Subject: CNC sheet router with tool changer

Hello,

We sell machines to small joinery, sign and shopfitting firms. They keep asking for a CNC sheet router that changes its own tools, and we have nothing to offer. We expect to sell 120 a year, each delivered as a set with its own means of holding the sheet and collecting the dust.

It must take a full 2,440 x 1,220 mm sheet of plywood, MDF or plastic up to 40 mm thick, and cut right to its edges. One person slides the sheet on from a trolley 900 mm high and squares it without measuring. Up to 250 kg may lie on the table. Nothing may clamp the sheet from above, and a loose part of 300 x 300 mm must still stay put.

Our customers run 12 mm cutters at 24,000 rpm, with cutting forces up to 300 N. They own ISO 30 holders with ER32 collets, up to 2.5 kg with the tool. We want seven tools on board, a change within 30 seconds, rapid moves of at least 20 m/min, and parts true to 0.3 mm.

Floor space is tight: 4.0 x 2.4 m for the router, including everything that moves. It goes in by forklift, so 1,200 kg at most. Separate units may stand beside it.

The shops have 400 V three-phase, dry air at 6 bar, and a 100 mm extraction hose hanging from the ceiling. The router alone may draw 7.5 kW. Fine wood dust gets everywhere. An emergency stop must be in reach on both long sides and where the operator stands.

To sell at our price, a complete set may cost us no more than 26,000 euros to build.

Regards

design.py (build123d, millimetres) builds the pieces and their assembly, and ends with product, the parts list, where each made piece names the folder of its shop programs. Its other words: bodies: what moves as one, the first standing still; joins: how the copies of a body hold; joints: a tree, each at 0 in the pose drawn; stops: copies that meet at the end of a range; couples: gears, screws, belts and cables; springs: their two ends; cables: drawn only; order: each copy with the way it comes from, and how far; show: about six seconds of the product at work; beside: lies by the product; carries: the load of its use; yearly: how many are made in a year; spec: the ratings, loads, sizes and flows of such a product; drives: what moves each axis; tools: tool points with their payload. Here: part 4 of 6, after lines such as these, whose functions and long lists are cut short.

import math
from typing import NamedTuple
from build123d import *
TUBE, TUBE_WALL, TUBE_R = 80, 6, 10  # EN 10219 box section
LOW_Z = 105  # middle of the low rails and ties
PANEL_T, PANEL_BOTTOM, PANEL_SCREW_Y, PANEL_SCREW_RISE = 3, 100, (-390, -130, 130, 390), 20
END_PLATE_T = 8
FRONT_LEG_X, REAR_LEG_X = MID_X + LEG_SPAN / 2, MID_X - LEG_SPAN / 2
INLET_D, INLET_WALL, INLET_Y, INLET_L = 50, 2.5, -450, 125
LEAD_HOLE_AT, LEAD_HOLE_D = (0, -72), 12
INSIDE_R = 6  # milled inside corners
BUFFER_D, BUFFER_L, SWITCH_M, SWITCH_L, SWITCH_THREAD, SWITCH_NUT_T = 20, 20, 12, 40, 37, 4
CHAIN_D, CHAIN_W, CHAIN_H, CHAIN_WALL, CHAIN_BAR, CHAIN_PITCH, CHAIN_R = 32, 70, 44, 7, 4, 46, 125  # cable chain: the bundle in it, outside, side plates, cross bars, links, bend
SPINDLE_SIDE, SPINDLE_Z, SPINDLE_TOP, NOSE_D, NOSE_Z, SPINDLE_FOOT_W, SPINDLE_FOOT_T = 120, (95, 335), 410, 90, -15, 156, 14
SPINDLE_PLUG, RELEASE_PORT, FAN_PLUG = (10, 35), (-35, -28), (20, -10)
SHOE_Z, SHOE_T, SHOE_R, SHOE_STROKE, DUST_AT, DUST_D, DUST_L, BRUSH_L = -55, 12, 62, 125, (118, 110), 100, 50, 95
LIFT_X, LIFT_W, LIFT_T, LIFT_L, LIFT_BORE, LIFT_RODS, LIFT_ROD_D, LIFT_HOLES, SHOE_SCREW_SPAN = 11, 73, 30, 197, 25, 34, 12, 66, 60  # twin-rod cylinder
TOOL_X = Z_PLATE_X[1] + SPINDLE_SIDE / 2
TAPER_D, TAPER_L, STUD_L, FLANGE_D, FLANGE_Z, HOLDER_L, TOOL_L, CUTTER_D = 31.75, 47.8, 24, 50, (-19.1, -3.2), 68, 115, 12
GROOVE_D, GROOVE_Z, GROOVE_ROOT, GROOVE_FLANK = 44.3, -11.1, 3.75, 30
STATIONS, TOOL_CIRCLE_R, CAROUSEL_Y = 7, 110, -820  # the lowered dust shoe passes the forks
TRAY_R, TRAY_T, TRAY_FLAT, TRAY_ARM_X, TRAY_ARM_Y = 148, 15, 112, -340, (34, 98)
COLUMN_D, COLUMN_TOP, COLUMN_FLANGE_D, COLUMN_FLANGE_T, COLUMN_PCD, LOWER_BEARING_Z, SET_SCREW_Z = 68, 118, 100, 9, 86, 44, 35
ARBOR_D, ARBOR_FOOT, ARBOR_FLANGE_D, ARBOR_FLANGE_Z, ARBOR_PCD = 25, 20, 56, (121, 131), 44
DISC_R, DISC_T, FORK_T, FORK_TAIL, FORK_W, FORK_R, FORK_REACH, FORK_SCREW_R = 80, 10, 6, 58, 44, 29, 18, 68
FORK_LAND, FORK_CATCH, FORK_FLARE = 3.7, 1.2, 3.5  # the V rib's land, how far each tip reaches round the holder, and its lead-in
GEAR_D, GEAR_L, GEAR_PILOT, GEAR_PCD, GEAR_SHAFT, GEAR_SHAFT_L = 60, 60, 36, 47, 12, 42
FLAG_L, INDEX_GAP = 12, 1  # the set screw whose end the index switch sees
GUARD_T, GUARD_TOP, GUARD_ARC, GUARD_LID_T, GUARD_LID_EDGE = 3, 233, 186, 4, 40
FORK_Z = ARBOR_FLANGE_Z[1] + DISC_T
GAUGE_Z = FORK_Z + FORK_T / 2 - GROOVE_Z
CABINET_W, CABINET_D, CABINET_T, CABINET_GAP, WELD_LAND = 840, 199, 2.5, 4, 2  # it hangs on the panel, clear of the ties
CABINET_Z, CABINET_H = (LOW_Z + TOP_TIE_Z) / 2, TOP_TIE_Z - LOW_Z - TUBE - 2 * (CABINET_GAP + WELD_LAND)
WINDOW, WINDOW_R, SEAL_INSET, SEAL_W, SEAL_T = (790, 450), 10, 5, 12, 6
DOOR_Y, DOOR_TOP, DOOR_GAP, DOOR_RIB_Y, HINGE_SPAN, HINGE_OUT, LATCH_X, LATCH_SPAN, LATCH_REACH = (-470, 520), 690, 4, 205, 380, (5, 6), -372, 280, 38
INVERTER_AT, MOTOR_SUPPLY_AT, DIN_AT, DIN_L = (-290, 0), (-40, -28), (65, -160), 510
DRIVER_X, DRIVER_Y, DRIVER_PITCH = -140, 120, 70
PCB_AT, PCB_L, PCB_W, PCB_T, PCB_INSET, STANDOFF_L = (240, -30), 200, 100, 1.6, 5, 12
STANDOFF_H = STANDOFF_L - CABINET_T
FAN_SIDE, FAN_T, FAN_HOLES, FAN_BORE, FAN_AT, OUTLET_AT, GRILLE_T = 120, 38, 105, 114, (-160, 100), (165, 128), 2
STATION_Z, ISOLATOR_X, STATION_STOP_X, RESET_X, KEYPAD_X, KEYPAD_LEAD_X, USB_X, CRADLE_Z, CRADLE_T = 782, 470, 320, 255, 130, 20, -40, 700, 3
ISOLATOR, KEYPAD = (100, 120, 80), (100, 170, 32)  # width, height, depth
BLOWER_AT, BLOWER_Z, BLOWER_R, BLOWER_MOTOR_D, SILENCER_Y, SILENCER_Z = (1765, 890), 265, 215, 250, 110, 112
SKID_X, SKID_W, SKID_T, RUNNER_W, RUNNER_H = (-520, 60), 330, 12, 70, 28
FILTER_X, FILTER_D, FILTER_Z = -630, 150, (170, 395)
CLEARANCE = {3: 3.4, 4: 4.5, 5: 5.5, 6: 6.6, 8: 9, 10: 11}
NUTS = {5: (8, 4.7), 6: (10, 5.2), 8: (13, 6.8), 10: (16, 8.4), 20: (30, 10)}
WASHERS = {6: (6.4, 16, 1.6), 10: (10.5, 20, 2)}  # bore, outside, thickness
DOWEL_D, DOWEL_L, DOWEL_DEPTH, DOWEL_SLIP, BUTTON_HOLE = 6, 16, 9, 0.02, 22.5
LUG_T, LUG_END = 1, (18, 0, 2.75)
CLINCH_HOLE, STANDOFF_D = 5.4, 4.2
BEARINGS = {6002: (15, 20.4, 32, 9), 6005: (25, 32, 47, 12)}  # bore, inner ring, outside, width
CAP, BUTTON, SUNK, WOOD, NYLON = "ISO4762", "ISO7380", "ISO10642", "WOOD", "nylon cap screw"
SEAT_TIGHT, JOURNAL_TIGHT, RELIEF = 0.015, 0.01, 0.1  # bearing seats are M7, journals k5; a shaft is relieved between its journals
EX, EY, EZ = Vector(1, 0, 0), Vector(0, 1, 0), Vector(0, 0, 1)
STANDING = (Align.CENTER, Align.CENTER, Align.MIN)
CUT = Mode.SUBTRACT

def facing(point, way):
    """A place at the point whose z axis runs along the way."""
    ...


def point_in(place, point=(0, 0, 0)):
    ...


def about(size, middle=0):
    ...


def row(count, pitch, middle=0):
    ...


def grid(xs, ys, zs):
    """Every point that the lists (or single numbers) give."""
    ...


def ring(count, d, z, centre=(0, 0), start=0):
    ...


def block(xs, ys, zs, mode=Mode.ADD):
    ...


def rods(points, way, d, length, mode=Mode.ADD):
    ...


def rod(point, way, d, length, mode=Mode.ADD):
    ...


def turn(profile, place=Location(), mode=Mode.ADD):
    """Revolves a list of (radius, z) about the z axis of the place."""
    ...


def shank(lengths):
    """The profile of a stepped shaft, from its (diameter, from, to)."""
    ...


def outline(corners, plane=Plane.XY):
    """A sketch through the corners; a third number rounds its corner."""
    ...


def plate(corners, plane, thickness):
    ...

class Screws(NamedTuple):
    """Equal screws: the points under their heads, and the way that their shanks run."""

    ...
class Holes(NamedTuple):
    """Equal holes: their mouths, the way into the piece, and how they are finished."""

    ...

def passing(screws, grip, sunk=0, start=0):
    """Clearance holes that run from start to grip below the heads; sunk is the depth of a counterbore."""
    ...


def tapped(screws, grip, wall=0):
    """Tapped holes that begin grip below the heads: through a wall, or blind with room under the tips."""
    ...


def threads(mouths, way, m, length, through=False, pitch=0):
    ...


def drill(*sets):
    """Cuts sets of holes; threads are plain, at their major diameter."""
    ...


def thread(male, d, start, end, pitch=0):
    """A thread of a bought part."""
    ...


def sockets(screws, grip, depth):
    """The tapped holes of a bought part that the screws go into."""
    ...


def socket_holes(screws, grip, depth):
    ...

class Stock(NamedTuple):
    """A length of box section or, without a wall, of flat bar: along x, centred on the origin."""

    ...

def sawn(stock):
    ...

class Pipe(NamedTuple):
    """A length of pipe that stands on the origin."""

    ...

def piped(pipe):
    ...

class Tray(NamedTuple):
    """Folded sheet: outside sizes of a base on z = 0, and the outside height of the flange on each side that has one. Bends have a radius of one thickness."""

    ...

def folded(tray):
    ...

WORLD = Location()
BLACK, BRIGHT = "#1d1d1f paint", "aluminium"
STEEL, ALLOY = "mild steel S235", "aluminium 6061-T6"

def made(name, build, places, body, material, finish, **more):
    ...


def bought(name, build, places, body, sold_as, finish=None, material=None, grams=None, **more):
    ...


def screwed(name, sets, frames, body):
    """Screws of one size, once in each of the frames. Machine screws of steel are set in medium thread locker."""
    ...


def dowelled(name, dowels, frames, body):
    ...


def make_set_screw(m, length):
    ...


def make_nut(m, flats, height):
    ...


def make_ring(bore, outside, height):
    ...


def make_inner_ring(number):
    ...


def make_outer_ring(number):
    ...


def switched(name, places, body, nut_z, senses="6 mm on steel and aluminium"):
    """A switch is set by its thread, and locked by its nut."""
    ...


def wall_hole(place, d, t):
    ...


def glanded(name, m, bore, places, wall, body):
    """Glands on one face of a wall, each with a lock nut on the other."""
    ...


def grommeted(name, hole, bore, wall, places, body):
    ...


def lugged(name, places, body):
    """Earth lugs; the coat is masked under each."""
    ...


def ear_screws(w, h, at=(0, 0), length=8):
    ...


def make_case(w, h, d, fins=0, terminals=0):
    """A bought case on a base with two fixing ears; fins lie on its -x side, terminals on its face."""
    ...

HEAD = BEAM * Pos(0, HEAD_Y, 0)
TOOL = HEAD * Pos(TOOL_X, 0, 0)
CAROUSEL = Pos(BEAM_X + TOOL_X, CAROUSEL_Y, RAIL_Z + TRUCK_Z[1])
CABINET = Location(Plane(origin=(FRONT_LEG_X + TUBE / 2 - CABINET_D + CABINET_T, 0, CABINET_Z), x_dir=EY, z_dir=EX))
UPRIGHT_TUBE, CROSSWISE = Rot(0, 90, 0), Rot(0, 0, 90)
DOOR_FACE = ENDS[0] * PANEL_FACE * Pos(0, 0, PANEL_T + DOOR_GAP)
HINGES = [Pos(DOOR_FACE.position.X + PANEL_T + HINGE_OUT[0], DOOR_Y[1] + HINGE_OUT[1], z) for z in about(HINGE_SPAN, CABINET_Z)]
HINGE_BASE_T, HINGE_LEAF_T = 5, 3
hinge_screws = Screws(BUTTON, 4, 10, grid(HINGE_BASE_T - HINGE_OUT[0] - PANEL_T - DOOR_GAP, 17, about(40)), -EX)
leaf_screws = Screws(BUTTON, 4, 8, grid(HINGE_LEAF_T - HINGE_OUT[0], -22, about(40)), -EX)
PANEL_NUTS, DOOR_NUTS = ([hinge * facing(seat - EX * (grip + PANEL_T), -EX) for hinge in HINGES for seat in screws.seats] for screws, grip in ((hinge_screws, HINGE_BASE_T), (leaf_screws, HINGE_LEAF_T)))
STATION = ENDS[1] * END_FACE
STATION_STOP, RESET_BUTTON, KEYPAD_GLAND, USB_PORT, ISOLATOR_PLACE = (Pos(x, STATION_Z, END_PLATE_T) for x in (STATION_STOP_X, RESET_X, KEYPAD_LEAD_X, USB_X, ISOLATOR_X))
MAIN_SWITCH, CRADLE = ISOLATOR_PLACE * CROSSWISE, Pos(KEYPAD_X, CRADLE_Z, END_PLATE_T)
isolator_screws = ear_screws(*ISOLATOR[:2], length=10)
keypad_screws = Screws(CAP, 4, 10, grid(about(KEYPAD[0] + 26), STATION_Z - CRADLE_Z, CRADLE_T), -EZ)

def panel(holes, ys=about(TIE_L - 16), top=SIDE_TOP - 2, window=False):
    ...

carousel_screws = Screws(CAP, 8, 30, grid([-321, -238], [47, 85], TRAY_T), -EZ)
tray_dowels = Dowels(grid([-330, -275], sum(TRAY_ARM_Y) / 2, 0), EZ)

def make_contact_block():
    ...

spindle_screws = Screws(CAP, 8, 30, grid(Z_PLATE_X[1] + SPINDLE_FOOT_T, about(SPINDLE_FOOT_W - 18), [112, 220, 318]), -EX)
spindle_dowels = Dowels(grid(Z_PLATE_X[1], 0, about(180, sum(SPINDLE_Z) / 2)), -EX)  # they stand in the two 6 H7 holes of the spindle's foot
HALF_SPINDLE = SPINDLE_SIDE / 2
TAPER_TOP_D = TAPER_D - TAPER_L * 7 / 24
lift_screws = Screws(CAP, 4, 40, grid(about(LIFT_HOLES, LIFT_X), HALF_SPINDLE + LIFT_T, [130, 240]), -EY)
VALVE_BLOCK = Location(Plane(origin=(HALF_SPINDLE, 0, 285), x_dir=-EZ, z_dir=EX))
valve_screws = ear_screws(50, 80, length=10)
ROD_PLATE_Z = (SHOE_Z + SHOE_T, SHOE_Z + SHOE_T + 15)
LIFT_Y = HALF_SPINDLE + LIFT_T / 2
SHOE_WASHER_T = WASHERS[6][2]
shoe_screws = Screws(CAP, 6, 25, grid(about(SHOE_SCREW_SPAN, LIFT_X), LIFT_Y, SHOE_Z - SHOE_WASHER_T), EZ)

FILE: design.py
SHOE_HOLES = (Holes([Vector(0, 0, SHOE_Z)], EZ, NOSE_D + 4, SHOE_T), Holes([Vector(*DUST_AT, SHOE_Z)], EZ, DUST_D + 0.1, SHOE_T), passing(shoe_screws, SHOE_WASHER_T + SHOE_T, start=SHOE_WASHER_T))
DUST_PORT = Pipe(DUST_D, 3, DUST_L + SHOE_T)
STUD = [(6.5, TAPER_L), (6.5, TAPER_L + 4), (4.5, TAPER_L + 5), (4.5, TAPER_L + 17), (6.5, TAPER_L + 19), (6.5, TAPER_L + STUD_L - 2), (4.5, TAPER_L + STUD_L), (0, TAPER_L + STUD_L)]


def make_spindle_body():
    with BuildPart() as body:
        block(about(SPINDLE_SIDE), about(SPINDLE_SIDE), SPINDLE_Z)
        chamfer(body.edges().filter_by(Axis.Z).group_by(Axis.X)[-1], 8)
        block((-HALF_SPINDLE, SPINDLE_FOOT_T - HALF_SPINDLE), about(SPINDLE_FOOT_W), SPINDLE_Z)
        turn([(0, NOSE_Z + 4), (NOSE_D / 2 - 3, NOSE_Z + 4), (NOSE_D / 2, NOSE_Z + 7), (NOSE_D / 2, SPINDLE_Z[0]), (0, SPINDLE_Z[0])])
        rod((*SPINDLE_PLUG, SPINDLE_Z[1]), EZ, 26, SPINDLE_TOP + 18 - SPINDLE_Z[1])  # keyed socket for power and sensors
        for y in row(7, 12):  # cooling fins
            block((HALF_SPINDLE - 4, HALF_SPINDLE), about(5, y), (SPINDLE_Z[0], 240), CUT)
        turn([(0, NOSE_Z), (25.05, NOSE_Z), (25.05, 19.98), (32.05, 19.98), (32.05, 300.02), (0, 300.02)], mode=CUT)
        drill(passing(spindle_screws.moved(Pos(-TOOL_X, 0, 0)), SPINDLE_FOOT_T))
        drill(spindle_dowels.moved(Pos(-TOOL_X, 0, 0)).pressed())
        socket_holes(lift_screws, LIFT_T, 12)
        socket_holes(valve_screws.moved(VALVE_BLOCK), 3, 10)
    return body.part


def make_spindle_hood():
    """The cowl over the fan and the tool release cylinder."""
    with BuildPart() as hood:
        block(about(SPINDLE_SIDE), about(SPINDLE_SIDE), (SPINDLE_Z[1], SPINDLE_TOP))
        chamfer(hood.edges().filter_by(Axis.Z), 8)
        for y in row(7, 10):
            block((HALF_SPINDLE - 5, HALF_SPINDLE), about(4, y), (SPINDLE_Z[1] + 15, SPINDLE_TOP - 15), CUT)
        rod((*SPINDLE_PLUG, SPINDLE_Z[1]), EZ, 26, SPINDLE_TOP - SPINDLE_Z[1], CUT)
        rod((*RELEASE_PORT, SPINDLE_TOP), EZ, 16, 22)  # release air
        rod((*FAN_PLUG, SPINDLE_TOP), EZ, 14, 12)  # the fan's own keyed socket
    return hood.part


def make_spindle_shaft():
    with BuildPart() as shaft:
        turn([(0, NOSE_Z), (25, NOSE_Z), (25, 20), (32, 20), (32, 300), (0, 300)])
        grip = [(6.5, TAPER_L + 1), (6.5, TAPER_L + STUD_L + 1), (0, TAPER_L + STUD_L + 1)]  # the gripper round the pull stud
        turn([(0, 0), (TAPER_D / 2, 0), (TAPER_TOP_D / 2, TAPER_L), *grip], Pos(0, 0, NOSE_Z), CUT)  # ISO 30 taper, 7:24
    return shaft.part


def make_holder():
    r, g = FLANGE_D / 2, GROOVE_D / 2
    root, rim = (about(GROOVE_ROOT + 2 * out * math.tan(math.radians(GROOVE_FLANK)), GROOVE_Z) for out in (0, r - g))
    with BuildPart() as holder:
        turn([(0, -HOLDER_L), (r - 5, -HOLDER_L), (r, 5 - HOLDER_L), (r, 23 - HOLDER_L), (19, 23 - HOLDER_L), (19, FLANGE_Z[0]), (r, FLANGE_Z[0]), (r, rim[0]), (g, root[0]), (g, root[1]), (r, rim[1]),
              (r, FLANGE_Z[1]), (TAPER_D / 2, FLANGE_Z[1]), (TAPER_D / 2, 0), (TAPER_TOP_D / 2, TAPER_L), *STUD])
        with Locations((0, 0, -HOLDER_L)):
            with PolarLocations(r, 6):
                Box(6, 6, 14, align=STANDING, mode=CUT)  # spanner slots of the ER32 nut
        rod((0, 0, -HOLDER_L), EZ, CUTTER_D, 35, CUT)
    return holder.part


def make_cutter():
    with BuildPart() as cutter:
        rod((0, 0, -TOOL_L), EZ, CUTTER_D, TOOL_L - HOLDER_L + 35)
        with Locations((0, 0, -TOOL_L)):
            with PolarLocations(5, 2):
                with Locations((0, 3)):
                    Box(7, 6, 42, align=STANDING, mode=CUT)  # two straight flutes
    return cutter.part


def make_valve_block():
    return make_case(50, 80, 34, terminals=3)


def make_lift_cylinder():
    with BuildPart() as cylinder:
        block(about(LIFT_W, LIFT_X), about(LIFT_T, LIFT_Y), (SPINDLE_Z[0], SPINDLE_Z[0] + LIFT_L))
        rods(grid(about(LIFT_RODS, LIFT_X), LIFT_Y, SPINDLE_Z[0]), EZ, LIFT_ROD_D + 0.1, 40, CUT)
        rods(grid(about(LIFT_RODS, LIFT_X), LIFT_Y, SPINDLE_Z[0] + 20), EZ, LIFT_BORE + 0.1, SHOE_STROKE + 12, CUT)
        drill(passing(lift_screws, LIFT_T))
    return cylinder.part


def make_lift_rods():
    with BuildPart() as piston:
        block(about(LIFT_W, LIFT_X), about(LIFT_T - 1, LIFT_Y), ROD_PLATE_Z)
        rods(grid(about(LIFT_RODS, LIFT_X), LIFT_Y, ROD_PLATE_Z[1]), EZ, LIFT_ROD_D, SPINDLE_Z[0] + 20 - ROD_PLATE_Z[1])
        rods(grid(about(LIFT_RODS, LIFT_X), LIFT_Y, SPINDLE_Z[0] + 20), EZ, LIFT_BORE, 12)
        socket_holes(shoe_screws, SHOE_WASHER_T + SHOE_T, 15)
    return piston.part


def shoe_oval(r):
    with BuildSketch() as oval:
        SlotCenterPoint((DUST_AT[0] / 2, DUST_AT[1] / 2), DUST_AT, 2 * r)
    return oval.sketch


def make_dust_shoe():
    rear, side = LIFT_X - LIFT_W / 2 - 5, LIFT_Y + LIFT_T / 2 + 2
    with BuildPart() as shoe:
        with BuildSketch(Plane.XY.offset(SHOE_Z)) as shape:
            add(shoe_oval(SHOE_R))
            add(outline([(rear, 0), (SHOE_R, SHOE_R), (SHOE_R, side), (rear, side, 8)]))  # the lug under the lift's rods
            fillet([shape.vertices().sort_by_distance(point)[0] for point in ((rear, SHOE_R - 8, 0), (LIFT_X, side, 0))], INSIDE_R)
        extrude(amount=SHOE_T)
        drill(*SHOE_HOLES)
    return shoe.part


def make_dust_port():
    return piped(DUST_PORT)


def make_brush():
    with BuildPart() as brush:
        with BuildSketch(Plane.XY.offset(SHOE_Z)):
            add(shoe_oval(SHOE_R - 3))
            add(shoe_oval(SHOE_R - 7), mode=CUT)
        extrude(amount=-BRUSH_L)
    return brush.part


SPINDLE = "spindle motor 5.5 kW, 24000 rpm, 380 V 12 A, cooled by its own fan 230 V 40 W, ISO 30 with automatic tool release, clamped, released and heat sensors"
LIFT = f"twin-rod air cylinder {LIFT_BORE} x {SHOE_STROKE}, double acting, 6 bar, with reed switch"
STATION_PLACES = [CAROUSEL * Rot(0, 0, 90 + 360 * k / STATIONS) for k in range(STATIONS)]
HOLDERS = [TOOL * Pos(0, 0, NOSE_Z)] + [station * Pos(TOOL_CIRCLE_R, 0, GAUGE_Z) for station in STATION_PLACES[1:]]
HOLDER_BODIES = ["spindle"] + ["magazine"] * (STATIONS - 1)
bought("Spindle body", make_spindle_body, [TOOL], "slide", SPINDLE, BRIGHT, "aluminium and steel", 13500, threads=sockets(lift_screws, LIFT_T, 12) + sockets(valve_screws.moved(VALVE_BLOCK), 3, 10))
bought("Spindle hood", make_spindle_hood, [TOOL], "slide", SPINDLE, BLACK, "aluminium and steel", 2500)
bought("Spindle shaft", make_spindle_shaft, [TOOL], "spindle", SPINDLE, "ground steel", "steel", 5000)
screwed("Spindle screw", spindle_screws, [HEAD], "slide")
dowelled("Spindle dowel", spindle_dowels, [HEAD], "slide")
bought("Holder", make_holder, HOLDERS, HOLDER_BODIES, "tool holder ISO 30 with pull stud, ER32 collet and clamp nut", "ground steel", "hardened steel", 750)
bought("Cutter", make_cutter, HOLDERS, HOLDER_BODIES, "carbide-tipped router cutter 12, two flutes 42 long", "grey steel", "tool steel and carbide", 65)
bought("Valve block", make_valve_block, [TOOL * VALVE_BLOCK], "slide", "block of two 3/2 and one 5/2 solenoid air valves 24 V 2 W, with a 2 bar regulator and push-in fittings", "#6f7a5e paint", "aluminium", 320)
screwed("Valve screw", valve_screws, [TOOL * VALVE_BLOCK], "slide")
bought("Lift cylinder", make_lift_cylinder, [TOOL], "slide", LIFT, BRIGHT, "aluminium", 820)
bought("Lift rods", make_lift_rods, [TOOL], "shoe", LIFT, "chrome", "steel", 400, threads=sockets(shoe_screws, SHOE_WASHER_T + SHOE_T, 15))
screwed("Lift screw", lift_screws, [TOOL], "slide")
made("Dust shoe", make_dust_shoe, [TOOL], "shoe", "PVC", "#3a3226 plastic")
made("Dust port", make_dust_port, [TOOL * Pos(*DUST_AT, SHOE_Z)], "shoe", "PVC", "clear")
bought("Brush", make_brush, [TOOL], "shoe", "strip brush, 95 long bristles, on a self-adhesive back", "#a39b8f plastic", "nylon bristles", 90, flexible=True)
screwed("Shoe screw", shoe_screws, [TOOL], "shoe")
bought("Shoe washer", lambda: make_ring(*WASHERS[6]), [TOOL * Pos(seat) for seat in shoe_screws.seats], "shoe", "washer 6.4 x 16 x 1.6", "zinc steel", "steel", 2)


# ---------------------------------------------------------------- Carousel

gear_screws = Screws(CAP, 5, 16, ring(4, GEAR_PCD, TRAY_T - 6, start=45), -EZ)
column_screws = Screws(CAP, 6, 20, ring(4, COLUMN_PCD, TRAY_T + COLUMN_FLANGE_T, start=45), -EZ)
disc_screws = Screws(CAP, 5, 20, ring(4, ARBOR_PCD, FORK_Z), -EZ)
fork_screws = Screws(CAP, 5, 16, grid(FORK_SCREW_R, about(24), FORK_Z + FORK_T), -EZ)
GUARD_TURNS, INDEX_LEAD_R = row(5, 32, -71), 85
guard_screws = [Screws(BUTTON, 5, 12, [Vector(TRAY_R + GUARD_T, 0, TRAY_T / 2)], -EX).moved(Rot(0, 0, angle)) for angle in GUARD_TURNS]
_, ARBOR_RACE, COLUMN_BEARING_D, COLUMN_SEAT_L = BEARINGS[6005]
COLUMN_SEAT_D = COLUMN_BEARING_D - SEAT_TIGHT
TRAY_HOLES = (
    Holes([Vector(0, 0, TRAY_T)], -EZ, GEAR_PILOT, TRAY_T, reamed=True), passing(gear_screws, TRAY_T - 6, 6), tapped(column_screws, COLUMN_FLANGE_T, TRAY_T),
    Holes([Vector(0, -INDEX_LEAD_R, TRAY_T)], -EZ, LEAD_HOLE_D, TRAY_T), passing(carousel_screws, TRAY_T), tray_dowels.slipped(), *(tapped(screws, GUARD_T) for screws in guard_screws))
COLUMN_WALL = (COLUMN_D - COLUMN_BEARING_D) / 2
COLUMN_HOLES = (
    passing(column_screws, COLUMN_FLANGE_T), Holes([Vector(0, COLUMN_D / 2, SET_SCREW_Z)], -EY, 7, COLUMN_WALL + 1),
    threads([Vector(0, -COLUMN_D / 2, SET_SCREW_Z)], EY, SWITCH_M, COLUMN_WALL + 2, True, 1))
COLUMN_OUTSIDE = [(COLUMN_FLANGE_D / 2, TRAY_T), (COLUMN_FLANGE_D / 2, TRAY_T + COLUMN_FLANGE_T), (COLUMN_D / 2, TRAY_T + COLUMN_FLANGE_T), (COLUMN_D / 2, COLUMN_TOP - 1), (COLUMN_D / 2 - 1, COLUMN_TOP)]
COLUMN_INSIDE = [
    (COLUMN_SEAT_D / 2 + 0.5, TRAY_T), (COLUMN_SEAT_D / 2, TRAY_T + 0.5), (COLUMN_SEAT_D / 2, LOWER_BEARING_Z + COLUMN_SEAT_L), (21, LOWER_BEARING_Z + COLUMN_SEAT_L),
    (21, COLUMN_TOP - COLUMN_SEAT_L), (COLUMN_SEAT_D / 2, COLUMN_TOP - COLUMN_SEAT_L), (COLUMN_SEAT_D / 2, COLUMN_TOP - 0.5), (COLUMN_SEAT_D / 2 + 0.5, COLUMN_TOP)]
ARBOR_PILOT = 20
ARBOR_SHANK = [
    (ARBOR_D - RELIEF, ARBOR_FOOT + 1, LOWER_BEARING_Z), (ARBOR_D + JOURNAL_TIGHT, LOWER_BEARING_Z, LOWER_BEARING_Z + COLUMN_SEAT_L),
    (ARBOR_D - RELIEF, LOWER_BEARING_Z + COLUMN_SEAT_L, COLUMN_TOP - COLUMN_SEAT_L), (ARBOR_D + JOURNAL_TIGHT, COLUMN_TOP - COLUMN_SEAT_L, COLUMN_TOP)]

ARBOR_HEAD = [
    (ARBOR_RACE / 2 - 0.5, COLUMN_TOP), (ARBOR_RACE / 2 - 0.5, ARBOR_FLANGE_Z[0]), (ARBOR_FLANGE_D / 2, ARBOR_FLANGE_Z[0]), (ARBOR_FLANGE_D / 2, ARBOR_FLANGE_Z[1]),
    (ARBOR_PILOT / 2 - 0.015, ARBOR_FLANGE_Z[1]), (ARBOR_PILOT / 2 - 0.015, FORK_Z - 2), (ARBOR_PILOT / 2 - 1, FORK_Z - 1)]
ARBOR_PROFILE = [(0, ARBOR_FOOT), (ARBOR_D / 2 - 1, ARBOR_FOOT), *shank(ARBOR_SHANK), *ARBOR_HEAD, (0, FORK_Z - 1)]
ARBOR_BORE = Holes([Vector(0, 0, ARBOR_FOOT)], EZ, GEAR_SHAFT, GEAR_SHAFT_L - ARBOR_FOOT + 4, False, reamed=True)
ARBOR_HOLES = (tapped(disc_screws, DISC_T, ARBOR_FLANGE_Z[1] - ARBOR_FLANGE_Z[0]), threads([Vector(0, ARBOR_D / 2, SET_SCREW_Z)], -EY, 5, (ARBOR_D - GEAR_SHAFT) / 2 + 1, True))
DISC_HOLES = (
    Holes([Vector(0, 0, FORK_Z)], -EZ, ARBOR_PILOT, DISC_T, reamed=True), passing(disc_screws, DISC_T),
    tapped(fork_screws._replace(seats=[seat for k in range(STATIONS) for seat in fork_screws.moved(Rot(0, 0, 90 + 360 * k / STATIONS)).seats]), FORK_T, DISC_T))
FORK_HOLES = (passing(fork_screws, FORK_T),)
FORK_MOUTH, FORK_TIP, FORK_BEVEL = GROOVE_D / 2 - FORK_CATCH, TOOL_CIRCLE_R + FORK_REACH, (FORK_T - FORK_LAND) / 2
FORK_THROAT = TOOL_CIRCLE_R + math.sqrt(GROOVE_D**2 / 4 - FORK_MOUTH**2)
GUARD_HOLES = tuple(passing(screws, GUARD_T + 1) for screws in guard_screws)
GEAR_FLAT = GEAR_SHAFT / 2 - 1
INDEX_FACE_R = GEAR_FLAT + FLAG_L + INDEX_GAP


def make_carousel_tray():
    with BuildPart() as tray:
        with BuildSketch() as shape:
            Circle(TRAY_R)
            with Locations((0, TRAY_FLAT)):
                Rectangle(2 * TRAY_R, TRAY_R, align=(Align.CENTER, Align.MIN), mode=CUT)
            add(outline([(TRAY_ARM_X, TRAY_ARM_Y[0], 6), (0, TRAY_ARM_Y[0]), (0, TRAY_ARM_Y[1]), (TRAY_ARM_X, TRAY_ARM_Y[1], 6)]))
            fillet([shape.vertices().sort_by_distance((-math.sqrt(TRAY_R**2 - y**2), y, 0))[0] for y in TRAY_ARM_Y], INSIDE_R)
        extrude(amount=TRAY_T)
        drill(*TRAY_HOLES)
    return tray.part


def make_column():
    with BuildPart() as column:
        turn(COLUMN_OUTSIDE + COLUMN_INSIDE[::-1])
        drill(*COLUMN_HOLES)
    return column.part


def make_arbor():
    with BuildPart() as arbor:
        turn(ARBOR_PROFILE)
        drill(ARBOR_BORE, *ARBOR_HOLES)
    return arbor.part


def make_tool_disc():
    with BuildPart() as disc:
        rod((0, 0, ARBOR_FLANGE_Z[1]), EZ, 2 * DISC_R, DISC_T)
        drill(*DISC_HOLES)
    return disc.part


def fork_gap(wider=0):
    """The room between a fork's arms: the holder's seat, the throat and the lead-in."""
    reach = FORK_TIP - FORK_THROAT - 1
    slope = FORK_FLARE / reach
    mouth, knee = FORK_MOUTH + wider, FORK_THROAT + 1 - wider * math.tan(math.atan(slope) / 2)
    side = [(TOOL_CIRCLE_R, mouth), (knee, mouth), (FORK_TIP + 1, mouth + (FORK_TIP + 1 - knee) * slope)]
    with BuildSketch() as gap:
        with Locations((TOOL_CIRCLE_R, 0)):
            Circle(GROOVE_D / 2 + wider)
        Polygon(*[(x, -y) for x, y in side], *side[::-1], align=None)
    return gap.sketch


def make_fork():
    """Its V rib lies in a holder's gripper groove, and its tips spring apart to let the holder in."""
    side = [(FORK_TAIL, FORK_W / 2), (DISC_R, FORK_W / 2, 12), (TOOL_CIRCLE_R - 12, FORK_R), (FORK_TIP, FORK_R)]
    land, mouth = fork_gap(), fork_gap(FORK_BEVEL / math.tan(math.radians(GROOVE_FLANK)))
    with BuildPart() as fork:
        plate([(x, -y, *radius) for x, y, *radius in side] + side[::-1], Plane.XY.offset(FORK_Z), FORK_T)
        loft([Plane.XY.offset(FORK_Z + z) * gap for z, gap in ((0, mouth), (FORK_BEVEL, land), (FORK_T - FORK_BEVEL, land), (FORK_T, mouth))], ruled=True, mode=CUT)
        drill(*FORK_HOLES)
    return fork.part


def make_guard():
    with BuildPart() as guard:
        with BuildSketch(Plane.XZ.rotated((0, 0, -90 - GUARD_ARC / 2))):
            with Locations((TRAY_R, 0)):
                Rectangle(GUARD_T, GUARD_TOP, align=Align.MIN)
        revolve(axis=Axis.Z, revolution_arc=GUARD_ARC)
        drill(*GUARD_HOLES)
    return guard.part


def make_guard_lid():
    with BuildPart() as lid:
        with BuildSketch() as shape:
            Circle(TRAY_R + GUARD_T + 1)
            with Locations((0, GUARD_LID_EDGE)):
                Rectangle(3 * TRAY_R, TRAY_R, align=(Align.CENTER, Align.MIN), mode=CUT)
            fillet(shape.vertices().group_by(Axis.Y)[-1], 8)
        extrude(amount=GUARD_LID_T)
    return lid.part


def make_gear_motor():
    with BuildPart() as motor:
        block(about(56), about(56), (-GEAR_L - 56, -GEAR_L))  # NEMA 23
        chamfer(motor.edges().filter_by(Axis.Z), 5)
        rod((0, 0, 0), -EZ, GEAR_D, GEAR_L)
        rod((0, 0, 0), EZ, GEAR_PILOT - 0.02, 3)
        rod((-27, 0, -GEAR_L - 42), -EX, 12, 5)
        rod((0, 0, 3), -EZ, GEAR_SHAFT + 0.1, 23, CUT)
        socket_holes(gear_screws, TRAY_T - 6, 10)
    return motor.part


def make_gear_shaft():
    with BuildPart() as shaft:
        turn([(0, -20), (GEAR_SHAFT / 2 - 0.01, -20), (GEAR_SHAFT / 2 - 0.01, GEAR_SHAFT_L - 0.5), (GEAR_SHAFT / 2 - 0.5, GEAR_SHAFT_L), (0, GEAR_SHAFT_L)])
        block(about(GEAR_SHAFT), (GEAR_FLAT, GEAR_SHAFT), (ARBOR_FOOT, GEAR_SHAFT_L), CUT)
    return shaft.part


GEAR_MOTOR = "NEMA 23 stepper 1.2 N m, 2.8 A, with planetary gearbox 20:1, D shaft 12"
COLUMN_SEATS = [CAROUSEL * Pos(0, 0, z) for z in (LOWER_BEARING_Z, COLUMN_TOP - COLUMN_SEAT_L)]
made("Carousel tray", make_carousel_tray, [CAROUSEL], "gantry", ALLOY, BRIGHT)
screwed("Carousel screw", carousel_screws, [CAROUSEL], "gantry")
dowelled("Carousel dowel", tray_dowels, [CAROUSEL], "gantry")
bought("Gear motor", make_gear_motor, [CAROUSEL], "gantry", GEAR_MOTOR, "black paint", "steel", 1670, threads=sockets(gear_screws, TRAY_T - 6, 10))
bought("Gear shaft", make_gear_shaft, [CAROUSEL], "magazine", GEAR_MOTOR, "ground steel", "steel", 50)
screwed("Gear screw", gear_screws, [CAROUSEL], "gantry")
made("Column", make_column, [CAROUSEL], "gantry", ALLOY, BRIGHT)
screwed("Column screw", column_screws, [CAROUSEL], "gantry")
bought("Column bearing", lambda: make_outer_ring(6005), COLUMN_SEATS, "gantry", "BEARING 6005")
bought("Column race", lambda: make_inner_ring(6005), COLUMN_SEATS, "magazine", "BEARING 6005")
made("Arbor", make_arbor, [CAROUSEL], "magazine", "steel C45", "blackened steel")
bought("Arbor set screw", lambda: make_set_screw(5, FLAG_L), [CAROUSEL * facing((0, GEAR_FLAT + FLAG_L, SET_SCREW_Z), EY)], "magazine", f"ISO4026 M5x{FLAG_L}")  # its end is the index switch's flag
switched("Index switch", [CAROUSEL * facing((0, -INDEX_FACE_R, SET_SCREW_Z), EY)], "gantry", INDEX_FACE_R - COLUMN_D / 2 - SWITCH_NUT_T, "2 mm on steel")
grommeted("Tray grommet", LEAD_HOLE_D, 8.5, TRAY_T, [CAROUSEL * Pos(0, -INDEX_LEAD_R, TRAY_T)], "gantry")
made("Tool disc", make_tool_disc, [CAROUSEL], "magazine", ALLOY, BRIGHT)
screwed("Disc screw", disc_screws, [CAROUSEL], "magazine")
made("Fork", make_fork, STATION_PLACES, "magazine", "acetal (POM)", "black plastic")
screwed("Fork screw", fork_screws, STATION_PLACES, "magazine")
made("Guard", make_guard, [CAROUSEL], "gantry", "acrylic", "clear")
made("Guard lid", make_guard_lid, [CAROUSEL * Pos(0, 0, GUARD_TOP)], "gantry", "acrylic", "#b59a88 plastic")
screwed("Guard screw", guard_screws, [CAROUSEL], "gantry")


# ---------------------------------------------------------------- Cabinet


def on_far_wall(y, z):
    return facing((CABINET_W / 2, y, z), EX)


INSIDE_X = CABINET_W / 2 - CABINET_T
BACK = Pos(0, 0, -CABINET_T)
NEAR_SIDE, FAR_SIDE = (Location(Plane(origin=(x, 0, 0), x_dir=EY, z_dir=EX)) for x in (-CABINET_W / 2, INSIDE_X))
DRIVER_XS = row(5, DRIVER_PITCH, DRIVER_X + 2 * DRIVER_PITCH)
INVERTER, DRIVER, MOTOR_SUPPLY, PIN_VALVE = (140, 260, 170), (52, 130, 97), (127, 250, 83), (30, 80, 36)  # width, height, depth
MOTOR_SUPPLY_PLACE = Pos(*MOTOR_SUPPLY_AT) * Rot(0, 0, 90)
PIN_VALVE_PLACE = Location(Plane(origin=(-CABINET_W / 2, 150, 60), x_dir=EZ, z_dir=-EX))
case_screws = [ear_screws(*INVERTER[:2], INVERTER_AT), *(ear_screws(*DRIVER[:2], (x, DRIVER_Y)) for x in DRIVER_XS), ear_screws(*MOTOR_SUPPLY[:2]).moved(MOTOR_SUPPLY_PLACE)]
pin_valve_screws = ear_screws(*PIN_VALVE[:2]).moved(PIN_VALVE_PLACE)
din_screws = Screws(BUTTON, 4, 6, grid(about(DIN_L - 24, DIN_AT[0]), DIN_AT[1], 1), -EZ)
PCB_HOLES = grid(row(3, PCB_L / 2 - PCB_INSET), about(PCB_W - 2 * PCB_INSET), 0)
PCB_PLACE = Pos(*PCB_AT, STANDOFF_H)
pcb_screws = Screws(CAP, 3, 6, [point + EZ * PCB_T for point in PCB_HOLES], -EZ)
FAN_PLACE = Location(Plane(origin=(-INSIDE_X, *FAN_AT), x_dir=EY, z_dir=EX))
fan_screws = Screws(BUTTON, 4, 12, grid(about(FAN_HOLES), about(FAN_HOLES), -CABINET_T - GRILLE_T), EZ)
MAINS_GLAND, CHAIN_OUTLET = on_far_wall(-185, 60), on_far_wall(60, 70)
SIGNAL_GLANDS = [on_far_wall(y, 40) for y in row(4, 32, 165) + row(4, 32, -77)] + [facing((-CABINET_W / 2, 45, 60), -EX)]
GRILLES = [FAN_PLACE * Pos(0, 0, -CABINET_T) * Rot(180, 0, 0), on_far_wall(*OUTLET_AT)]
grille_screws = Screws(BUTTON, 4, 8, grid(about(FAN_HOLES), about(FAN_HOLES), GRILLE_T), -EZ)
BACK_NUTS, NEAR_NUTS, FAR_NUTS = ([facing(seat + screws.way * (grip + CABINET_T), screws.way) for screws, grip in sets for seat in screws.seats]
                                  for sets in ([*((each, 3) for each in case_screws), (din_screws, 1)], [(pin_valve_screws, 3)], [(grille_screws.moved(GRILLES[1]), GRILLE_T)]))
STANDOFFS = [BACK * Pos(point + Vector(*PCB_AT)) for point in PCB_HOLES]
EARTH_AT, DOOR_EARTH_AT = (360, -210), (320, -160)
EARTH_STUDS = [  # in the cabinet, on its door, and on the base
    CABINET * Pos(EARTH_AT) * Rot(0, 0, 180), CABINET * Pos(*DOOR_EARTH_AT, DOOR_FACE.position.X - CABINET.position.X) * Rot(0, 180, 0), Pos(FRONT_LEG_X, CABINET_W / 2 + 50, LOW_Z + TUBE / 2) * Rot(0, 0, 180)]
EARTH_BODIES = ["frame", "door", "frame"]
CABINET_SHELL = Tray(about(2 * INSIDE_X), about(CABINET_H), CABINET_T, dict.fromkeys(("-y", "+y"), CABINET_D), (
    *(wall_hole(BACK.inverse() * place, CLINCH_HOLE, CABINET_T) for place in BACK_NUTS), Holes([point_in(BACK.inverse() * place) for place in STANDOFFS], EZ, STANDOFF_D, CABINET_T)))


def side_holes(side, *kinds):
    return tuple(wall_hole(side.inverse() * place, d, CABINET_T) for places, d in kinds for place in places)


NEAR_SIDE_HOLES = (*side_holes(NEAR_SIDE, (NEAR_NUTS, CLINCH_HOLE), (GRILLES[:1], FAN_BORE), (SIGNAL_GLANDS[-1:], 16.5)), passing(fan_screws.moved(NEAR_SIDE.inverse() * FAN_PLACE), GRILLE_T + CABINET_T, start=GRILLE_T))
FAR_SIDE_HOLES = side_holes(FAR_SIDE, (FAR_NUTS, CLINCH_HOLE), (GRILLES[1:], FAN_BORE), ([MAINS_GLAND], 25.5), ([CHAIN_OUTLET], 40.5), (SIGNAL_GLANDS[:-1], 16.5))
LATCHES = [Pos(LATCH_X, y, PANEL_T) * Rot(0, 0, 180) for y in about(LATCH_SPAN, CABINET_Z)]
DOOR_HOLES = (*(wall_hole(DOOR_FACE.inverse() * place, CLINCH_HOLE, PANEL_T) for place in DOOR_NUTS), *(wall_hole(place, BUTTON_HOLE, PANEL_T) for place in LATCHES))
DOOR_RIB = Stock(5, 20, WINDOW[0] - 60)
DIN_UNITS = {  # place along the rail; width, height, depth; what is bought; grams
    "Breaker": (-205, (54, 85, 70), "circuit breaker, three poles, 400 V 25 A, with DIN rail clip", 330),
    "Control breaker": (-166, (18, 85, 70), "circuit breaker, one pole, 230 V 6 A, with DIN rail clip", 110),
    "Supply breaker": (-145, (18, 85, 70), "circuit breaker, one pole, 230 V 10 A, with DIN rail clip", 110),
    "Contactor": (-110, (45, 77, 86), "contactor, three poles, 400 V 25 A, coil 24 V, with mirror contact and DIN rail clip", 500),
    "Drive contactor": (-62, (45, 77, 86), "contactor, three poles, 400 V 12 A, coil 24 V, with mirror contact and DIN rail clip", 480),
    "Safety relay": (-14, (45, 99, 110), "two-channel safety relay 24 V, monitored reset, four instant and two 5 s delayed contacts 6 A, with DIN rail clip", 370),
    "Control supply": (32, (40, 120, 110), "power supply 230 V to 24 V 5 A, with DIN rail clip", 600),
    "Fuse row": (76, (42, 72, 60), "row of five fuse terminals with fuses 6.3 A, 125 V DC, with DIN rail clip", 110),
    "Terminal row": (165, (130, 48, 45), "row of 24 three-tier terminals with neutral and earth bars, 400 V 32 A, with DIN rail clip", 260)}


def make_cabinet():
    """Back, roof and floor; the two sides and the near panel are welded to it all round."""
    return folded(CABINET_SHELL)


def cabinet_side(holes):
    half, back, front = CABINET_H / 2 + WELD_LAND, -CABINET_T - WELD_LAND, CABINET_D - CABINET_T
    with BuildPart() as side:
        plate([(-half, back, 5), (half, back, 5), (half, front), (-half, front)], Plane.XY, CABINET_T)
        drill(*holes)
    return side.part


def make_cabinet_near_side():
    return cabinet_side(NEAR_SIDE_HOLES)


def make_cabinet_far_side():
    return cabinet_side(FAR_SIDE_HOLES)


def make_cabinet_door():
    return panel(DOOR_HOLES, DOOR_Y, DOOR_TOP)


def make_door_rib():
    return sawn(DOOR_RIB)


def make_door_seal():
    with BuildPart() as seal:
        with BuildSketch():
            for out, mode in ((SEAL_INSET + SEAL_W, Mode.ADD), (SEAL_INSET, CUT)):
                RectangleRounded(WINDOW[0] + 2 * out, WINDOW[1] + 2 * out, WINDOW_R + out, mode=mode)
        extrude(amount=SEAL_T)
    return seal.part


def make_door_hinge():
    """The fixed half, with the pin and the lugs that stop the open door."""
    foot, face = -HINGE_OUT[0] - PANEL_T - DOOR_GAP, HINGE_LEAF_T - HINGE_OUT[0]
    with BuildPart() as hinge:
        block((foot, foot + HINGE_BASE_T), (face, 25), about(60))
        for z in (-30, 10):
            block((foot, 12), (face, 8), (z, z + 20))
            rod((0, 0, z), EZ, 2 * HINGE_OUT[0], 20)
        rod((0, 0, -30), EZ, 5, 60)
        drill(passing(hinge_screws, HINGE_BASE_T))
    return hinge.part


def make_hinge_leaf():
    with BuildPart() as leaf:
        block((-HINGE_OUT[0], HINGE_LEAF_T - HINGE_OUT[0]), (-32, -HINGE_OUT[0] - 0.5), about(60))
        block((-HINGE_OUT[0], HINGE_LEAF_T - HINGE_OUT[0]), (-32, 0), about(19.9))
        rod((0, 0, -9.95), EZ, 2 * HINGE_OUT[0], 19.9)
        rod((0, 0, -10), EZ, 5.1, 20, CUT)
        drill(passing(leaf_screws, HINGE_LEAF_T))
    return leaf.part


def make_door_latch():
    with BuildPart() as housing:
        turn([(6.05, -18), (14, -18), (14, -PANEL_T), (11, -PANEL_T), (11, 6), (8.05, 6), (8.05, -2), (6.05, -2)])
        block((5, 10), (-10, -8), (-21, -17))  # stop with the tongue behind the panel
        block((-10, -8), (5, 10), (-21, -17))  # stop with the tongue free
    return housing.part


def make_latch_cam():
    """A square key turns it; its cranked tongue draws the door onto the seal."""
    grip = -2 * PANEL_T - DOOR_GAP
    with BuildPart() as cam:
        turn([(0, -21), (8, -21), (8, -18.05), (6, -18.05), (6, -1.95), (8, -1.95), (8, 0), (0, 0)])
        block(about(8), about(8), (0, 6))
        plate([(0, -21), (20, -21), (20, grip), (17, grip), (17, -18.05), (0, -18.05)], Plane.XZ.offset(-8), 16)
        plate([(-10, grip - 5), (10, grip - 5), (10, grip - 3), (3, grip), (-3, grip), (-10, grip - 3)], Plane.YZ.offset(17), LATCH_REACH - 17)  # a ramp on either edge
    return cam.part


def make_din_rail():
    half = [(12.5, 1), (12.5, 7.5), (17.5, 7.5), (17.5, 6.5), (13.5, 6.5), (13.5, 0)]  # top-hat rail 35 x 7.5, EN 60715
    with BuildPart() as rail:
        extrude(outline(half + [(-y, z) for y, z in half[::-1]], Plane.YZ), DIN_L / 2, both=True)
        drill(passing(din_screws.moved(Pos(-DIN_AT[0], -DIN_AT[1])), 1))
    return rail.part


def make_din_unit(w, h, d):
    with BuildPart() as unit:
        block(about(w), about(h), (3, d - 14))
        block(about(w), about(min(45, h - 20)), (d - 14, d))
        block(about(w), about(35), (6.5, 7.5), CUT)
        block(about(w), about(31), (3, 6.5), CUT)
        rods(grid(row(max(w // 16, 1), 16), about(h - 12), d - 14), -EZ, 6, 6, CUT)
    return unit.part


def make_motion_board():
    with BuildPart() as board:
        Box(PCB_L, PCB_W, PCB_T, align=STANDING)
        rods(PCB_HOLES, EZ, 3.2, PCB_T, CUT)
    return board.part


def make_clinch_nut():
    with BuildPart() as nut:
        turn([(2, -0.9), (CLINCH_HOLE / 2, -0.9), (CLINCH_HOLE / 2, 0), (3.95, 0), (3.95, 2), (2, 2)])
    return nut.part


def make_earth_stud():
    with BuildPart() as stud:
        turn([(0, 0), (3, 0), (3, 9.4), (2.4, 10), (0, 10)])
    return stud.part


def make_fan():
    with BuildPart() as fan:
        block(about(FAN_SIDE), about(FAN_SIDE), (0, FAN_T))
        fillet(fan.edges().filter_by(Axis.Z), 5)
        turn([(22, 0), (FAN_BORE / 2, 0), (FAN_BORE / 2, FAN_T), (22, FAN_T)], mode=CUT)
        with Locations((0, 0, FAN_T / 2)):
            with PolarLocations(39, 7):
                Box(38, 30, 2, rotation=(40, 0, 0))
        socket_holes(fan_screws, CABINET_T + GRILLE_T, 12)
    return fan.part


def make_grille():
    with BuildPart() as grille:
        with BuildSketch():
            for r in range(FAN_SIDE // 2, 0, -10):
                Circle(r)
                Circle(r - 2, mode=CUT)
            for angle in (45, 135):
                SlotCenterToCenter(FAN_HOLES * math.sqrt(2), 3, rotation=angle)
            with GridLocations(FAN_HOLES, FAN_HOLES, 2, 2):
                Circle(5)
                Circle(CLEARANCE[4] / 2, mode=CUT)
        extrude(amount=GRILLE_T)
    return grille.part


def in_cabinet(*places):
    return [CABINET * place for place in places or [WORLD]]


HINGE, LATCH = "offset door hinge 60 x 57 with a stop at 90 degrees", "quarter-turn cabinet latch 22, square key 8, cranked tongue, IP65"
made("Cabinet", make_cabinet, in_cabinet(BACK), "frame", "steel DC01", BLACK)
made("Cabinet near side", make_cabinet_near_side, in_cabinet(NEAR_SIDE), "frame", "steel DC01", BLACK)
made("Cabinet far side", make_cabinet_far_side, in_cabinet(FAR_SIDE), "frame", "steel DC01", BLACK)
made("Cabinet door", make_cabinet_door, [DOOR_FACE], "door", "steel DC01", BLACK)
made("Door rib", make_door_rib, [DOOR_FACE * Pos(0, y, -DOOR_RIB.h / 2) for y in about(2 * DOOR_RIB_Y, CABINET_Z)], "door", STEEL, BLACK)
bought("Door seal", make_door_seal, [DOOR_FACE * Pos(0, CABINET_Z, -DOOR_GAP)], "frame", "self-adhesive EPDM foam strip 12 x 6, joined to a ring", "black foam", "foam", 25)
bought("Door hinge", make_door_hinge, HINGES, "frame", HINGE, BLACK, "zinc", 90)
bought("Hinge leaf", make_hinge_leaf, HINGES, "door", HINGE, BLACK, "zinc", 40)
screwed("Hinge screw", hinge_screws, HINGES, "frame")
screwed("Leaf screw", leaf_screws, HINGES, "door")
bought("Door nut", make_clinch_nut, DOOR_NUTS, "door", "CLINCH M4")
bought("Door latch", make_door_latch, [DOOR_FACE * place for place in LATCHES], "door", LATCH, BLACK, "zinc", 55, threads=[thread(True, 22, (0, 0, 6), (0, 0, -PANEL_T), 1)])
bought("Latch cam", make_latch_cam, [DOOR_FACE * place for place in LATCHES], ["latch 1", "latch 2"], LATCH, "blackened steel", "steel", 40)
bought("Latch nut", lambda: make_nut(22, 27, 5), [DOOR_FACE * place for place in LATCHES], "door", "ring nut M22 x 1", "blackened steel", "steel", 9, threads=[thread(False, 22, (0, 0, 0), (0, 0, 5), 1)])
bought("Clinch nut", make_clinch_nut, in_cabinet(*BACK_NUTS, *NEAR_NUTS, *FAR_NUTS) + PANEL_NUTS, "frame", "CLINCH M4")
bought("Earth stud", make_earth_stud, EARTH_STUDS, EARTH_BODIES, "weld stud M6 x 10", "copper", "mild steel", 2, threads=[thread(True, 6, (0, 0, 0), (0, 0, 10))])
lugged("Earth lug", EARTH_STUDS, EARTH_BODIES)
bought("Earth nut", lambda: make_nut(6, *NUTS[6]), [place * Pos(0, 0, LUG_T) for place in EARTH_STUDS], EARTH_BODIES, "ISO4032 M6")
bought("Inverter", lambda: make_case(*INVERTER, 9, 10), in_cabinet(Pos(*INVERTER_AT)), "frame", "spindle inverter 400 V, 5.5 kW 13 A, with built-in braking resistor, quick-stop input, and ready, at-speed and standstill contacts", "dark grey plastic", "aluminium and PC", 3600)
bought("Stepper drive", lambda: make_case(*DRIVER, 7, 12), in_cabinet(*[Pos(x, DRIVER_Y) for x in DRIVER_XS]), "frame", "stepper drive 24 to 80 V, 7.2 A peak, with alarm contact", "black paint", "aluminium", 520)
bought("Motor supply", lambda: make_case(*MOTOR_SUPPLY, 6, 8), in_cabinet(MOTOR_SUPPLY_PLACE), "frame", "power supply 230 V to 72 V 20 A", "aluminium", "aluminium", 3000)
screwed("Case screw", case_screws, [CABINET], "frame")
bought("Pin valve", lambda: make_case(*PIN_VALVE), in_cabinet(PIN_VALVE_PLACE), "frame", "5/2 solenoid air valve 24 V 2 W, with push-in fittings", "grey plastic", "aluminium", 160)
screwed("Pin valve screw", pin_valve_screws, [CABINET], "frame")
bought("DIN rail", make_din_rail, in_cabinet(Pos(*DIN_AT)), "frame", f"top-hat rail 35 x 7.5, {DIN_L} long", "zinc steel", "steel", 150)
screwed("DIN screw", din_screws, [CABINET], "frame")
for unit_name, (along, size, sold_as, grams) in DIN_UNITS.items():
    bought(unit_name, lambda size=size: make_din_unit(*size), in_cabinet(Pos(DIN_AT[0] + along, DIN_AT[1])), "frame", sold_as, "light grey plastic", "PA6 V0", grams)
made("Motion board", make_motion_board, in_cabinet(PCB_PLACE), "frame", "FR4", "green")
bought("Standoff", lambda: make_ring(3, STANDOFF_D, STANDOFF_L), in_cabinet(*STANDOFFS), "frame", f"STANDOFF M3x{STANDOFF_L}")
screwed("PCB screw", pcb_screws, in_cabinet(PCB_PLACE), "frame")
bought("Fan", make_fan, in_cabinet(FAN_PLACE), "frame", "fan 120 x 38, 24 V 6 W, 180 m3/h", "black plastic", "PBT", 280, threads=sockets(fan_screws, CABINET_T + GRILLE_T, 12))
bought("Grille", make_grille, in_cabinet(*GRILLES), "frame", "finger guard 120 with filter mat, IP54", "chrome", "steel", 40)
screwed("Grille screw", grille_screws, in_cabinet(GRILLES[1]), "frame")
screwed("Fan screw", fan_screws, in_cabinet(FAN_PLACE), "frame")
glanded("Mains gland", 25, 16.5, in_cabinet(MAINS_GLAND), CABINET_T, "frame")
glanded("Chain gland", 40, CHAIN_D + 0.5, in_cabinet(CHAIN_OUTLET), CABINET_T, "frame")
glanded("Signal gland", 16, 8.5, in_cabinet(*SIGNAL_GLANDS), CABINET_T, "frame")


# ---------------------------------------------------------------- Operator's station

ISOLATOR_GLANDS, ISOLATOR_GLAND_L = grid(-ISOLATOR[0] / 2, about(60), ISOLATOR[2] / 2), 22
KEYPAD_PLACE = CRADLE * Pos(0, CRADLE_T + KEYPAD[1] / 2, CRADLE_T)


def make_usb_port():
    with BuildPart() as port:
        turn([(0, -24), (11, -24), (11, 0), (14.5, 0), (14.5, 3), (13, 5), (0, 5)])
        block(about(8.5), about(7.8), (-6, 5), CUT)
    return port.part


def make_switch_handle():
    with BuildPart() as handle:
        block(about(48), about(48), (0, 6))
        rod((0, 0, 6), EZ, 38, 8)
        block(about(12), about(44), (14, 30))
        rod((0, 0, 0), -EZ, 22, 16)
    return handle.part


def make_main_switch():
    with BuildPart() as switch:
        add(make_case(*ISOLATOR))
        rods(ISOLATOR_GLANDS, -EX, 30, ISOLATOR_GLAND_L)
        rod((0, 0, ISOLATOR[2]), -EZ, 22, 17, CUT)
    return switch.part


def make_reset_button():
    with BuildPart() as button:
        turn([(0, -16), (11, -16), (11, 0), (15, 0), (15, 11), (12, 11), (12, 9), (0, 9)])
    return button.part


def make_keypad():
    w, h, d = KEYPAD
    with BuildPart() as keypad:
        block(about(w), about(h), (0, d))
        fillet(keypad.edges().filter_by(Axis.Z), 8)
        block((-42, 6), (40, 75), (d - 1.5, d), CUT)  # display
        turn([(0, 0), (9, 0), (9, 9), (15, 9), (15, 15), (10, 19), (0, 20)], Pos(29, 58, d))  # its own stop button
        with Locations((0, -15, d)):
            with GridLocations(20, 19, 4, 5):
                Box(14, 13, 2, align=STANDING)
    return keypad.part


def make_keypad_cradle():
    """A pocket that is open to the top, with a slot for the lead."""
    w, _, d = KEYPAD
    with BuildPart() as cradle:
        block(about(w + 40), (0, 130), (0, CRADLE_T))
        block(about(w + 1 + 2 * CRADLE_T), (0, 60), (0, d + 0.5 + 2 * CRADLE_T))
        block(about(w + 1), (CRADLE_T, 60), (CRADLE_T, CRADLE_T + d + 0.5), CUT)
        block(about(w - 20), (0, 60), (CRADLE_T + 8, 2 * d), CUT)
        drill(passing(keypad_screws, CRADLE_T))
    return cradle.part


RESET = "push button 22, one normally open contact 24 V 2 A"
bought("Main switch", make_main_switch, [STATION * MAIN_SWITCH], "frame", "enclosed load switch IP65, three poles, 400 V 32 A, with neutral and earth terminals and two cable glands", "grey plastic", "PC V0", 520,
       threads=[thread(False, 22, (0, 0, ISOLATOR[2]), (0, 0, ISOLATOR[2] - 17), 1)])
screwed("Main switch screw", isolator_screws, [STATION * MAIN_SWITCH], "frame")
bought("Switch handle", make_switch_handle, [STATION * ISOLATOR_PLACE * Pos(0, 0, ISOLATOR[2])], "frame", "lockable main switch handle 48, centre fixing 22", "#a8231f plastic", "PA6", 40, threads=[thread(True, 22, (0, 0, 0), (0, 0, -16), 1)])
bought("Reset button", make_reset_button, [STATION * RESET_BUTTON], "frame", RESET, "#2a62b8 plastic", "PA6", 20, threads=[thread(True, 22, (0, 0, 0), (0, 0, -16), 1)])
bought("Reset contacts", make_contact_block, [STATION * RESET_BUTTON * Pos(0, 0, -END_PLATE_T)], "frame", RESET, "black plastic", "PA6", 30, threads=[thread(False, 22, (0, 0, 0), (0, 0, -17), 1)])
bought("Keypad cradle", make_keypad_cradle, [STATION * CRADLE], "frame", "wall cradle for the hand keypad", "black plastic", "ABS", 85)
screwed("Keypad screw", keypad_screws, [STATION * CRADLE], "frame")
bought("Keypad", make_keypad, [STATION * KEYPAD_PLACE], "frame", "hand keypad with display and two-channel stop button, 24 V, serial, on a coiled lead of 5 m", "dark grey plastic", "ABS", 450)
glanded("Keypad gland", 16, 8.5, [STATION * KEYPAD_GLAND], END_PLATE_T, "frame")
bought("USB port", make_usb_port, [STATION * USB_PORT], "frame", "USB panel socket 22, with its lead", "black plastic", "PA6", 14, threads=[thread(True, 22, (0, 0, 0), (0, 0, -24), 1)])
bought("USB port nut", lambda: make_nut(22, 27, 5), [STATION * USB_PORT * Pos(0, 0, -END_PLATE_T - 5)], "frame", "ring nut M22 x 1", "black plastic", "PA6", 2, threads=[thread(False, 22, (0, 0, 0), (0, 0, 5), 1)])


# ---------------------------------------------------------------- Blower set

BLOWER = Pos(*BLOWER_AT, 0)
SKID_TOP = RUNNER_H + SKID_T
RUNNER_XS = (SKID_X[0] + RUNNER_W / 2, SKID_X[1] - RUNNER_W / 2)
BLOWER_FOOT_X, BLOWER_FOOT_T, BLOWER_HOLE_D, BLOWER_WASHER_T = (-380, -90), 6, 14, WASHERS[10][2]
skid_screws = Screws(WOOD, 5, 35, grid(RUNNER_XS, about(SKID_W - 100), SKID_TOP), -EZ)
blower_screws = Screws(CAP, 10, 35, grid(about(230, sum(BLOWER_FOOT_X) / 2), about(SKID_W - 40), RUNNER_H - BLOWER_WASHER_T), EZ)
BLOWER_BOLTS = [Pos(seat.X, seat.Y, 0) * Rot(0, 0, math.copysign(90, seat.Y)) for seat in blower_screws.seats]  # x points outward
FILTER_INLET = Vector(FILTER_X - FILTER_D / 2 - 40, SILENCER_Y, 250)
SKID_HOLES = (Holes(skid_screws.seats, -EZ, 5.5, SKID_T, cone=10), passing(blower_screws, BLOWER_WASHER_T + SKID_T, start=BLOWER_WASHER_T))
RUNNER = Stock(RUNNER_W, RUNNER_H, SKID_W, holes=(Holes(grid(about(SKID_W - 100), 0, RUNNER_H / 2), -EZ, 3.2, 23, False),))


def make_skid_deck():
    with BuildPart() as deck:
        block(SKID_X, about(SKID_W), (RUNNER_H, SKID_TOP))
        drill(*SKID_HOLES)
    return deck.part


def make_runner():
    return sawn(RUNNER)

def make_blower_housing():
    """The side channel, its ribbed cover, the two silencers and the foot."""
    axis = facing((0, 0, BLOWER_Z), EX)
    with BuildPart() as housing:
        with BuildSketch(Plane(axis * Location(Plane.XZ))) as half:
            Polygon((0, -70), (BLOWER_R - 12, -70), (BLOWER_R - 12, -8), (BLOWER_R, -8), (BLOWER_R, 10), (BLOWER_R - 12, 10), (BLOWER_R - 12, 66), (105, 66), (105, 36), (45, 36), (45, 54), (0, 54), align=None)
            fillet([half.vertices().sort_by_distance(point)[0] for point in ((BLOWER_R - 12, -70, 0), (BLOWER_R - 12, 66, 0))], 44)
            fillet(half.vertices().sort_by_distance((105, 66, 0))[0], 24)
        revolve(axis=Axis.Z.located(axis))
        with Locations(axis * Pos(0, 0, 36)):
            with PolarLocations(82, 12):
                Box(80, 5, 20, align=STANDING)
            with PolarLocations(148, 32):
                Box(52, 4, 36, align=STANDING)  # cooling ribs on the channel
        with Locations(axis * Pos(0, 0, 10)):
            with PolarLocations(BLOWER_R - 9, 8, 22.5):
                Cylinder(7, 12, align=STANDING)  # cover bolts
        rods(grid(-40, about(2 * SILENCER_Y), SILENCER_Z), -EX, 116, 360)
        rods(grid(-400, about(2 * SILENCER_Y), SILENCER_Z), -EX, 130, 14)
        rods(grid(-414, about(2 * SILENCER_Y), SILENCER_Z), -EX, 76, 26)
        rod((-440, -SILENCER_Y, SILENCER_Z), EX, 56, 120, CUT)  # outlet, 2 inch
        block(BLOWER_FOOT_X, about(SKID_W - 10), (SKID_TOP, SKID_TOP + BLOWER_FOOT_T))
        for y in about(2 * SILENCER_Y):
            block(BLOWER_FOOT_X, about(40, y), (SKID_TOP, SILENCER_Z))
        rod((-70, 0, BLOWER_Z), -EX, BLOWER_MOTOR_D + 2, 400, CUT)
        rods([point_in(bolt, (0, 0, SKID_TOP)) for bolt in BLOWER_BOLTS], EZ, BLOWER_HOLE_D, BLOWER_FOOT_T, CUT)
    return housing.part


def make_blower_motor():
    axis, r = facing((-70, 0, BLOWER_Z), -EX), BLOWER_MOTOR_D / 2
    with BuildPart() as motor:
        turn([(0, 0), (r, 0), (r, 30), (r - 20, 30), (r - 20, 250), (r, 250), (r, 335), (r - 30, 360), (0, 360)], axis)
        with Locations(axis * Pos(0, 0, 30)):
            with PolarLocations(r - 12, 24):
                Box(22, 5, 220, align=STANDING)
        block((-250, -130), about(110), (BLOWER_Z + r - 25, BLOWER_Z + r + 45))  # terminal box
    return motor.part


def make_filter_can():
    r = FILTER_D / 2
    with BuildPart() as can:
        turn([(0, FILTER_Z[0]), (r - 12, FILTER_Z[0]), (r, FILTER_Z[0] + 12), (r, FILTER_Z[1] - 100), (0, FILTER_Z[1] - 100)], Pos(FILTER_X, SILENCER_Y, 0))
        rod((FILTER_X, SILENCER_Y, SILENCER_Z - 30), EZ, 62, FILTER_Z[0] - SILENCER_Z + 30)
        rod((FILTER_X, SILENCER_Y, SILENCER_Z), EX, 60, -440 - FILTER_X)
        rod(FILTER_INLET, EX, INLET_D, FILTER_X - FILTER_INLET.X)
        rod((-520, SILENCER_Y, SILENCER_Z), EZ, 32, 85)  # relief valve
    return can.part


def make_filter_lid():
    r = FILTER_D / 2
    with BuildPart() as lid:
        turn([(0, FILTER_Z[1] - 100), (r, FILTER_Z[1] - 100), (r, FILTER_Z[1] - 16), (r + 12, FILTER_Z[1] - 14), (r + 12, FILTER_Z[1] - 6), (r - 15, FILTER_Z[1]), (0, FILTER_Z[1])], Pos(FILTER_X, SILENCER_Y, 0))
    return lid.part


BLOWER_SET = "side-channel blower 3.7 kW 400 V, 22 kPa, 350 m3/h, with inlet filter and relief valve"
made("Skid deck", make_skid_deck, [BLOWER], "frame", "plywood", "plywood")
made("Runner", make_runner, [BLOWER * Pos(x, 0, RUNNER_H / 2) * CROSSWISE for x in RUNNER_XS], "frame", "pine", "pine")
screwed("Skid screw", skid_screws, [BLOWER], "frame")
bought("Blower housing", make_blower_housing, [BLOWER], "frame", BLOWER_SET, "#8d8d88 paint", "cast aluminium", 24000)
bought("Blower motor", make_blower_motor, [BLOWER], "frame", BLOWER_SET, "#7c7c78 paint", "aluminium and steel", 31000)
bought("Filter can", make_filter_can, [BLOWER], "frame", BLOWER_SET, BLACK, "steel", 3500)
bought("Filter lid", make_filter_lid, [BLOWER], "frame", BLOWER_SET, "#8a5a32 paint", "steel", 1200)
screwed("Blower screw", blower_screws, [BLOWER], "frame")
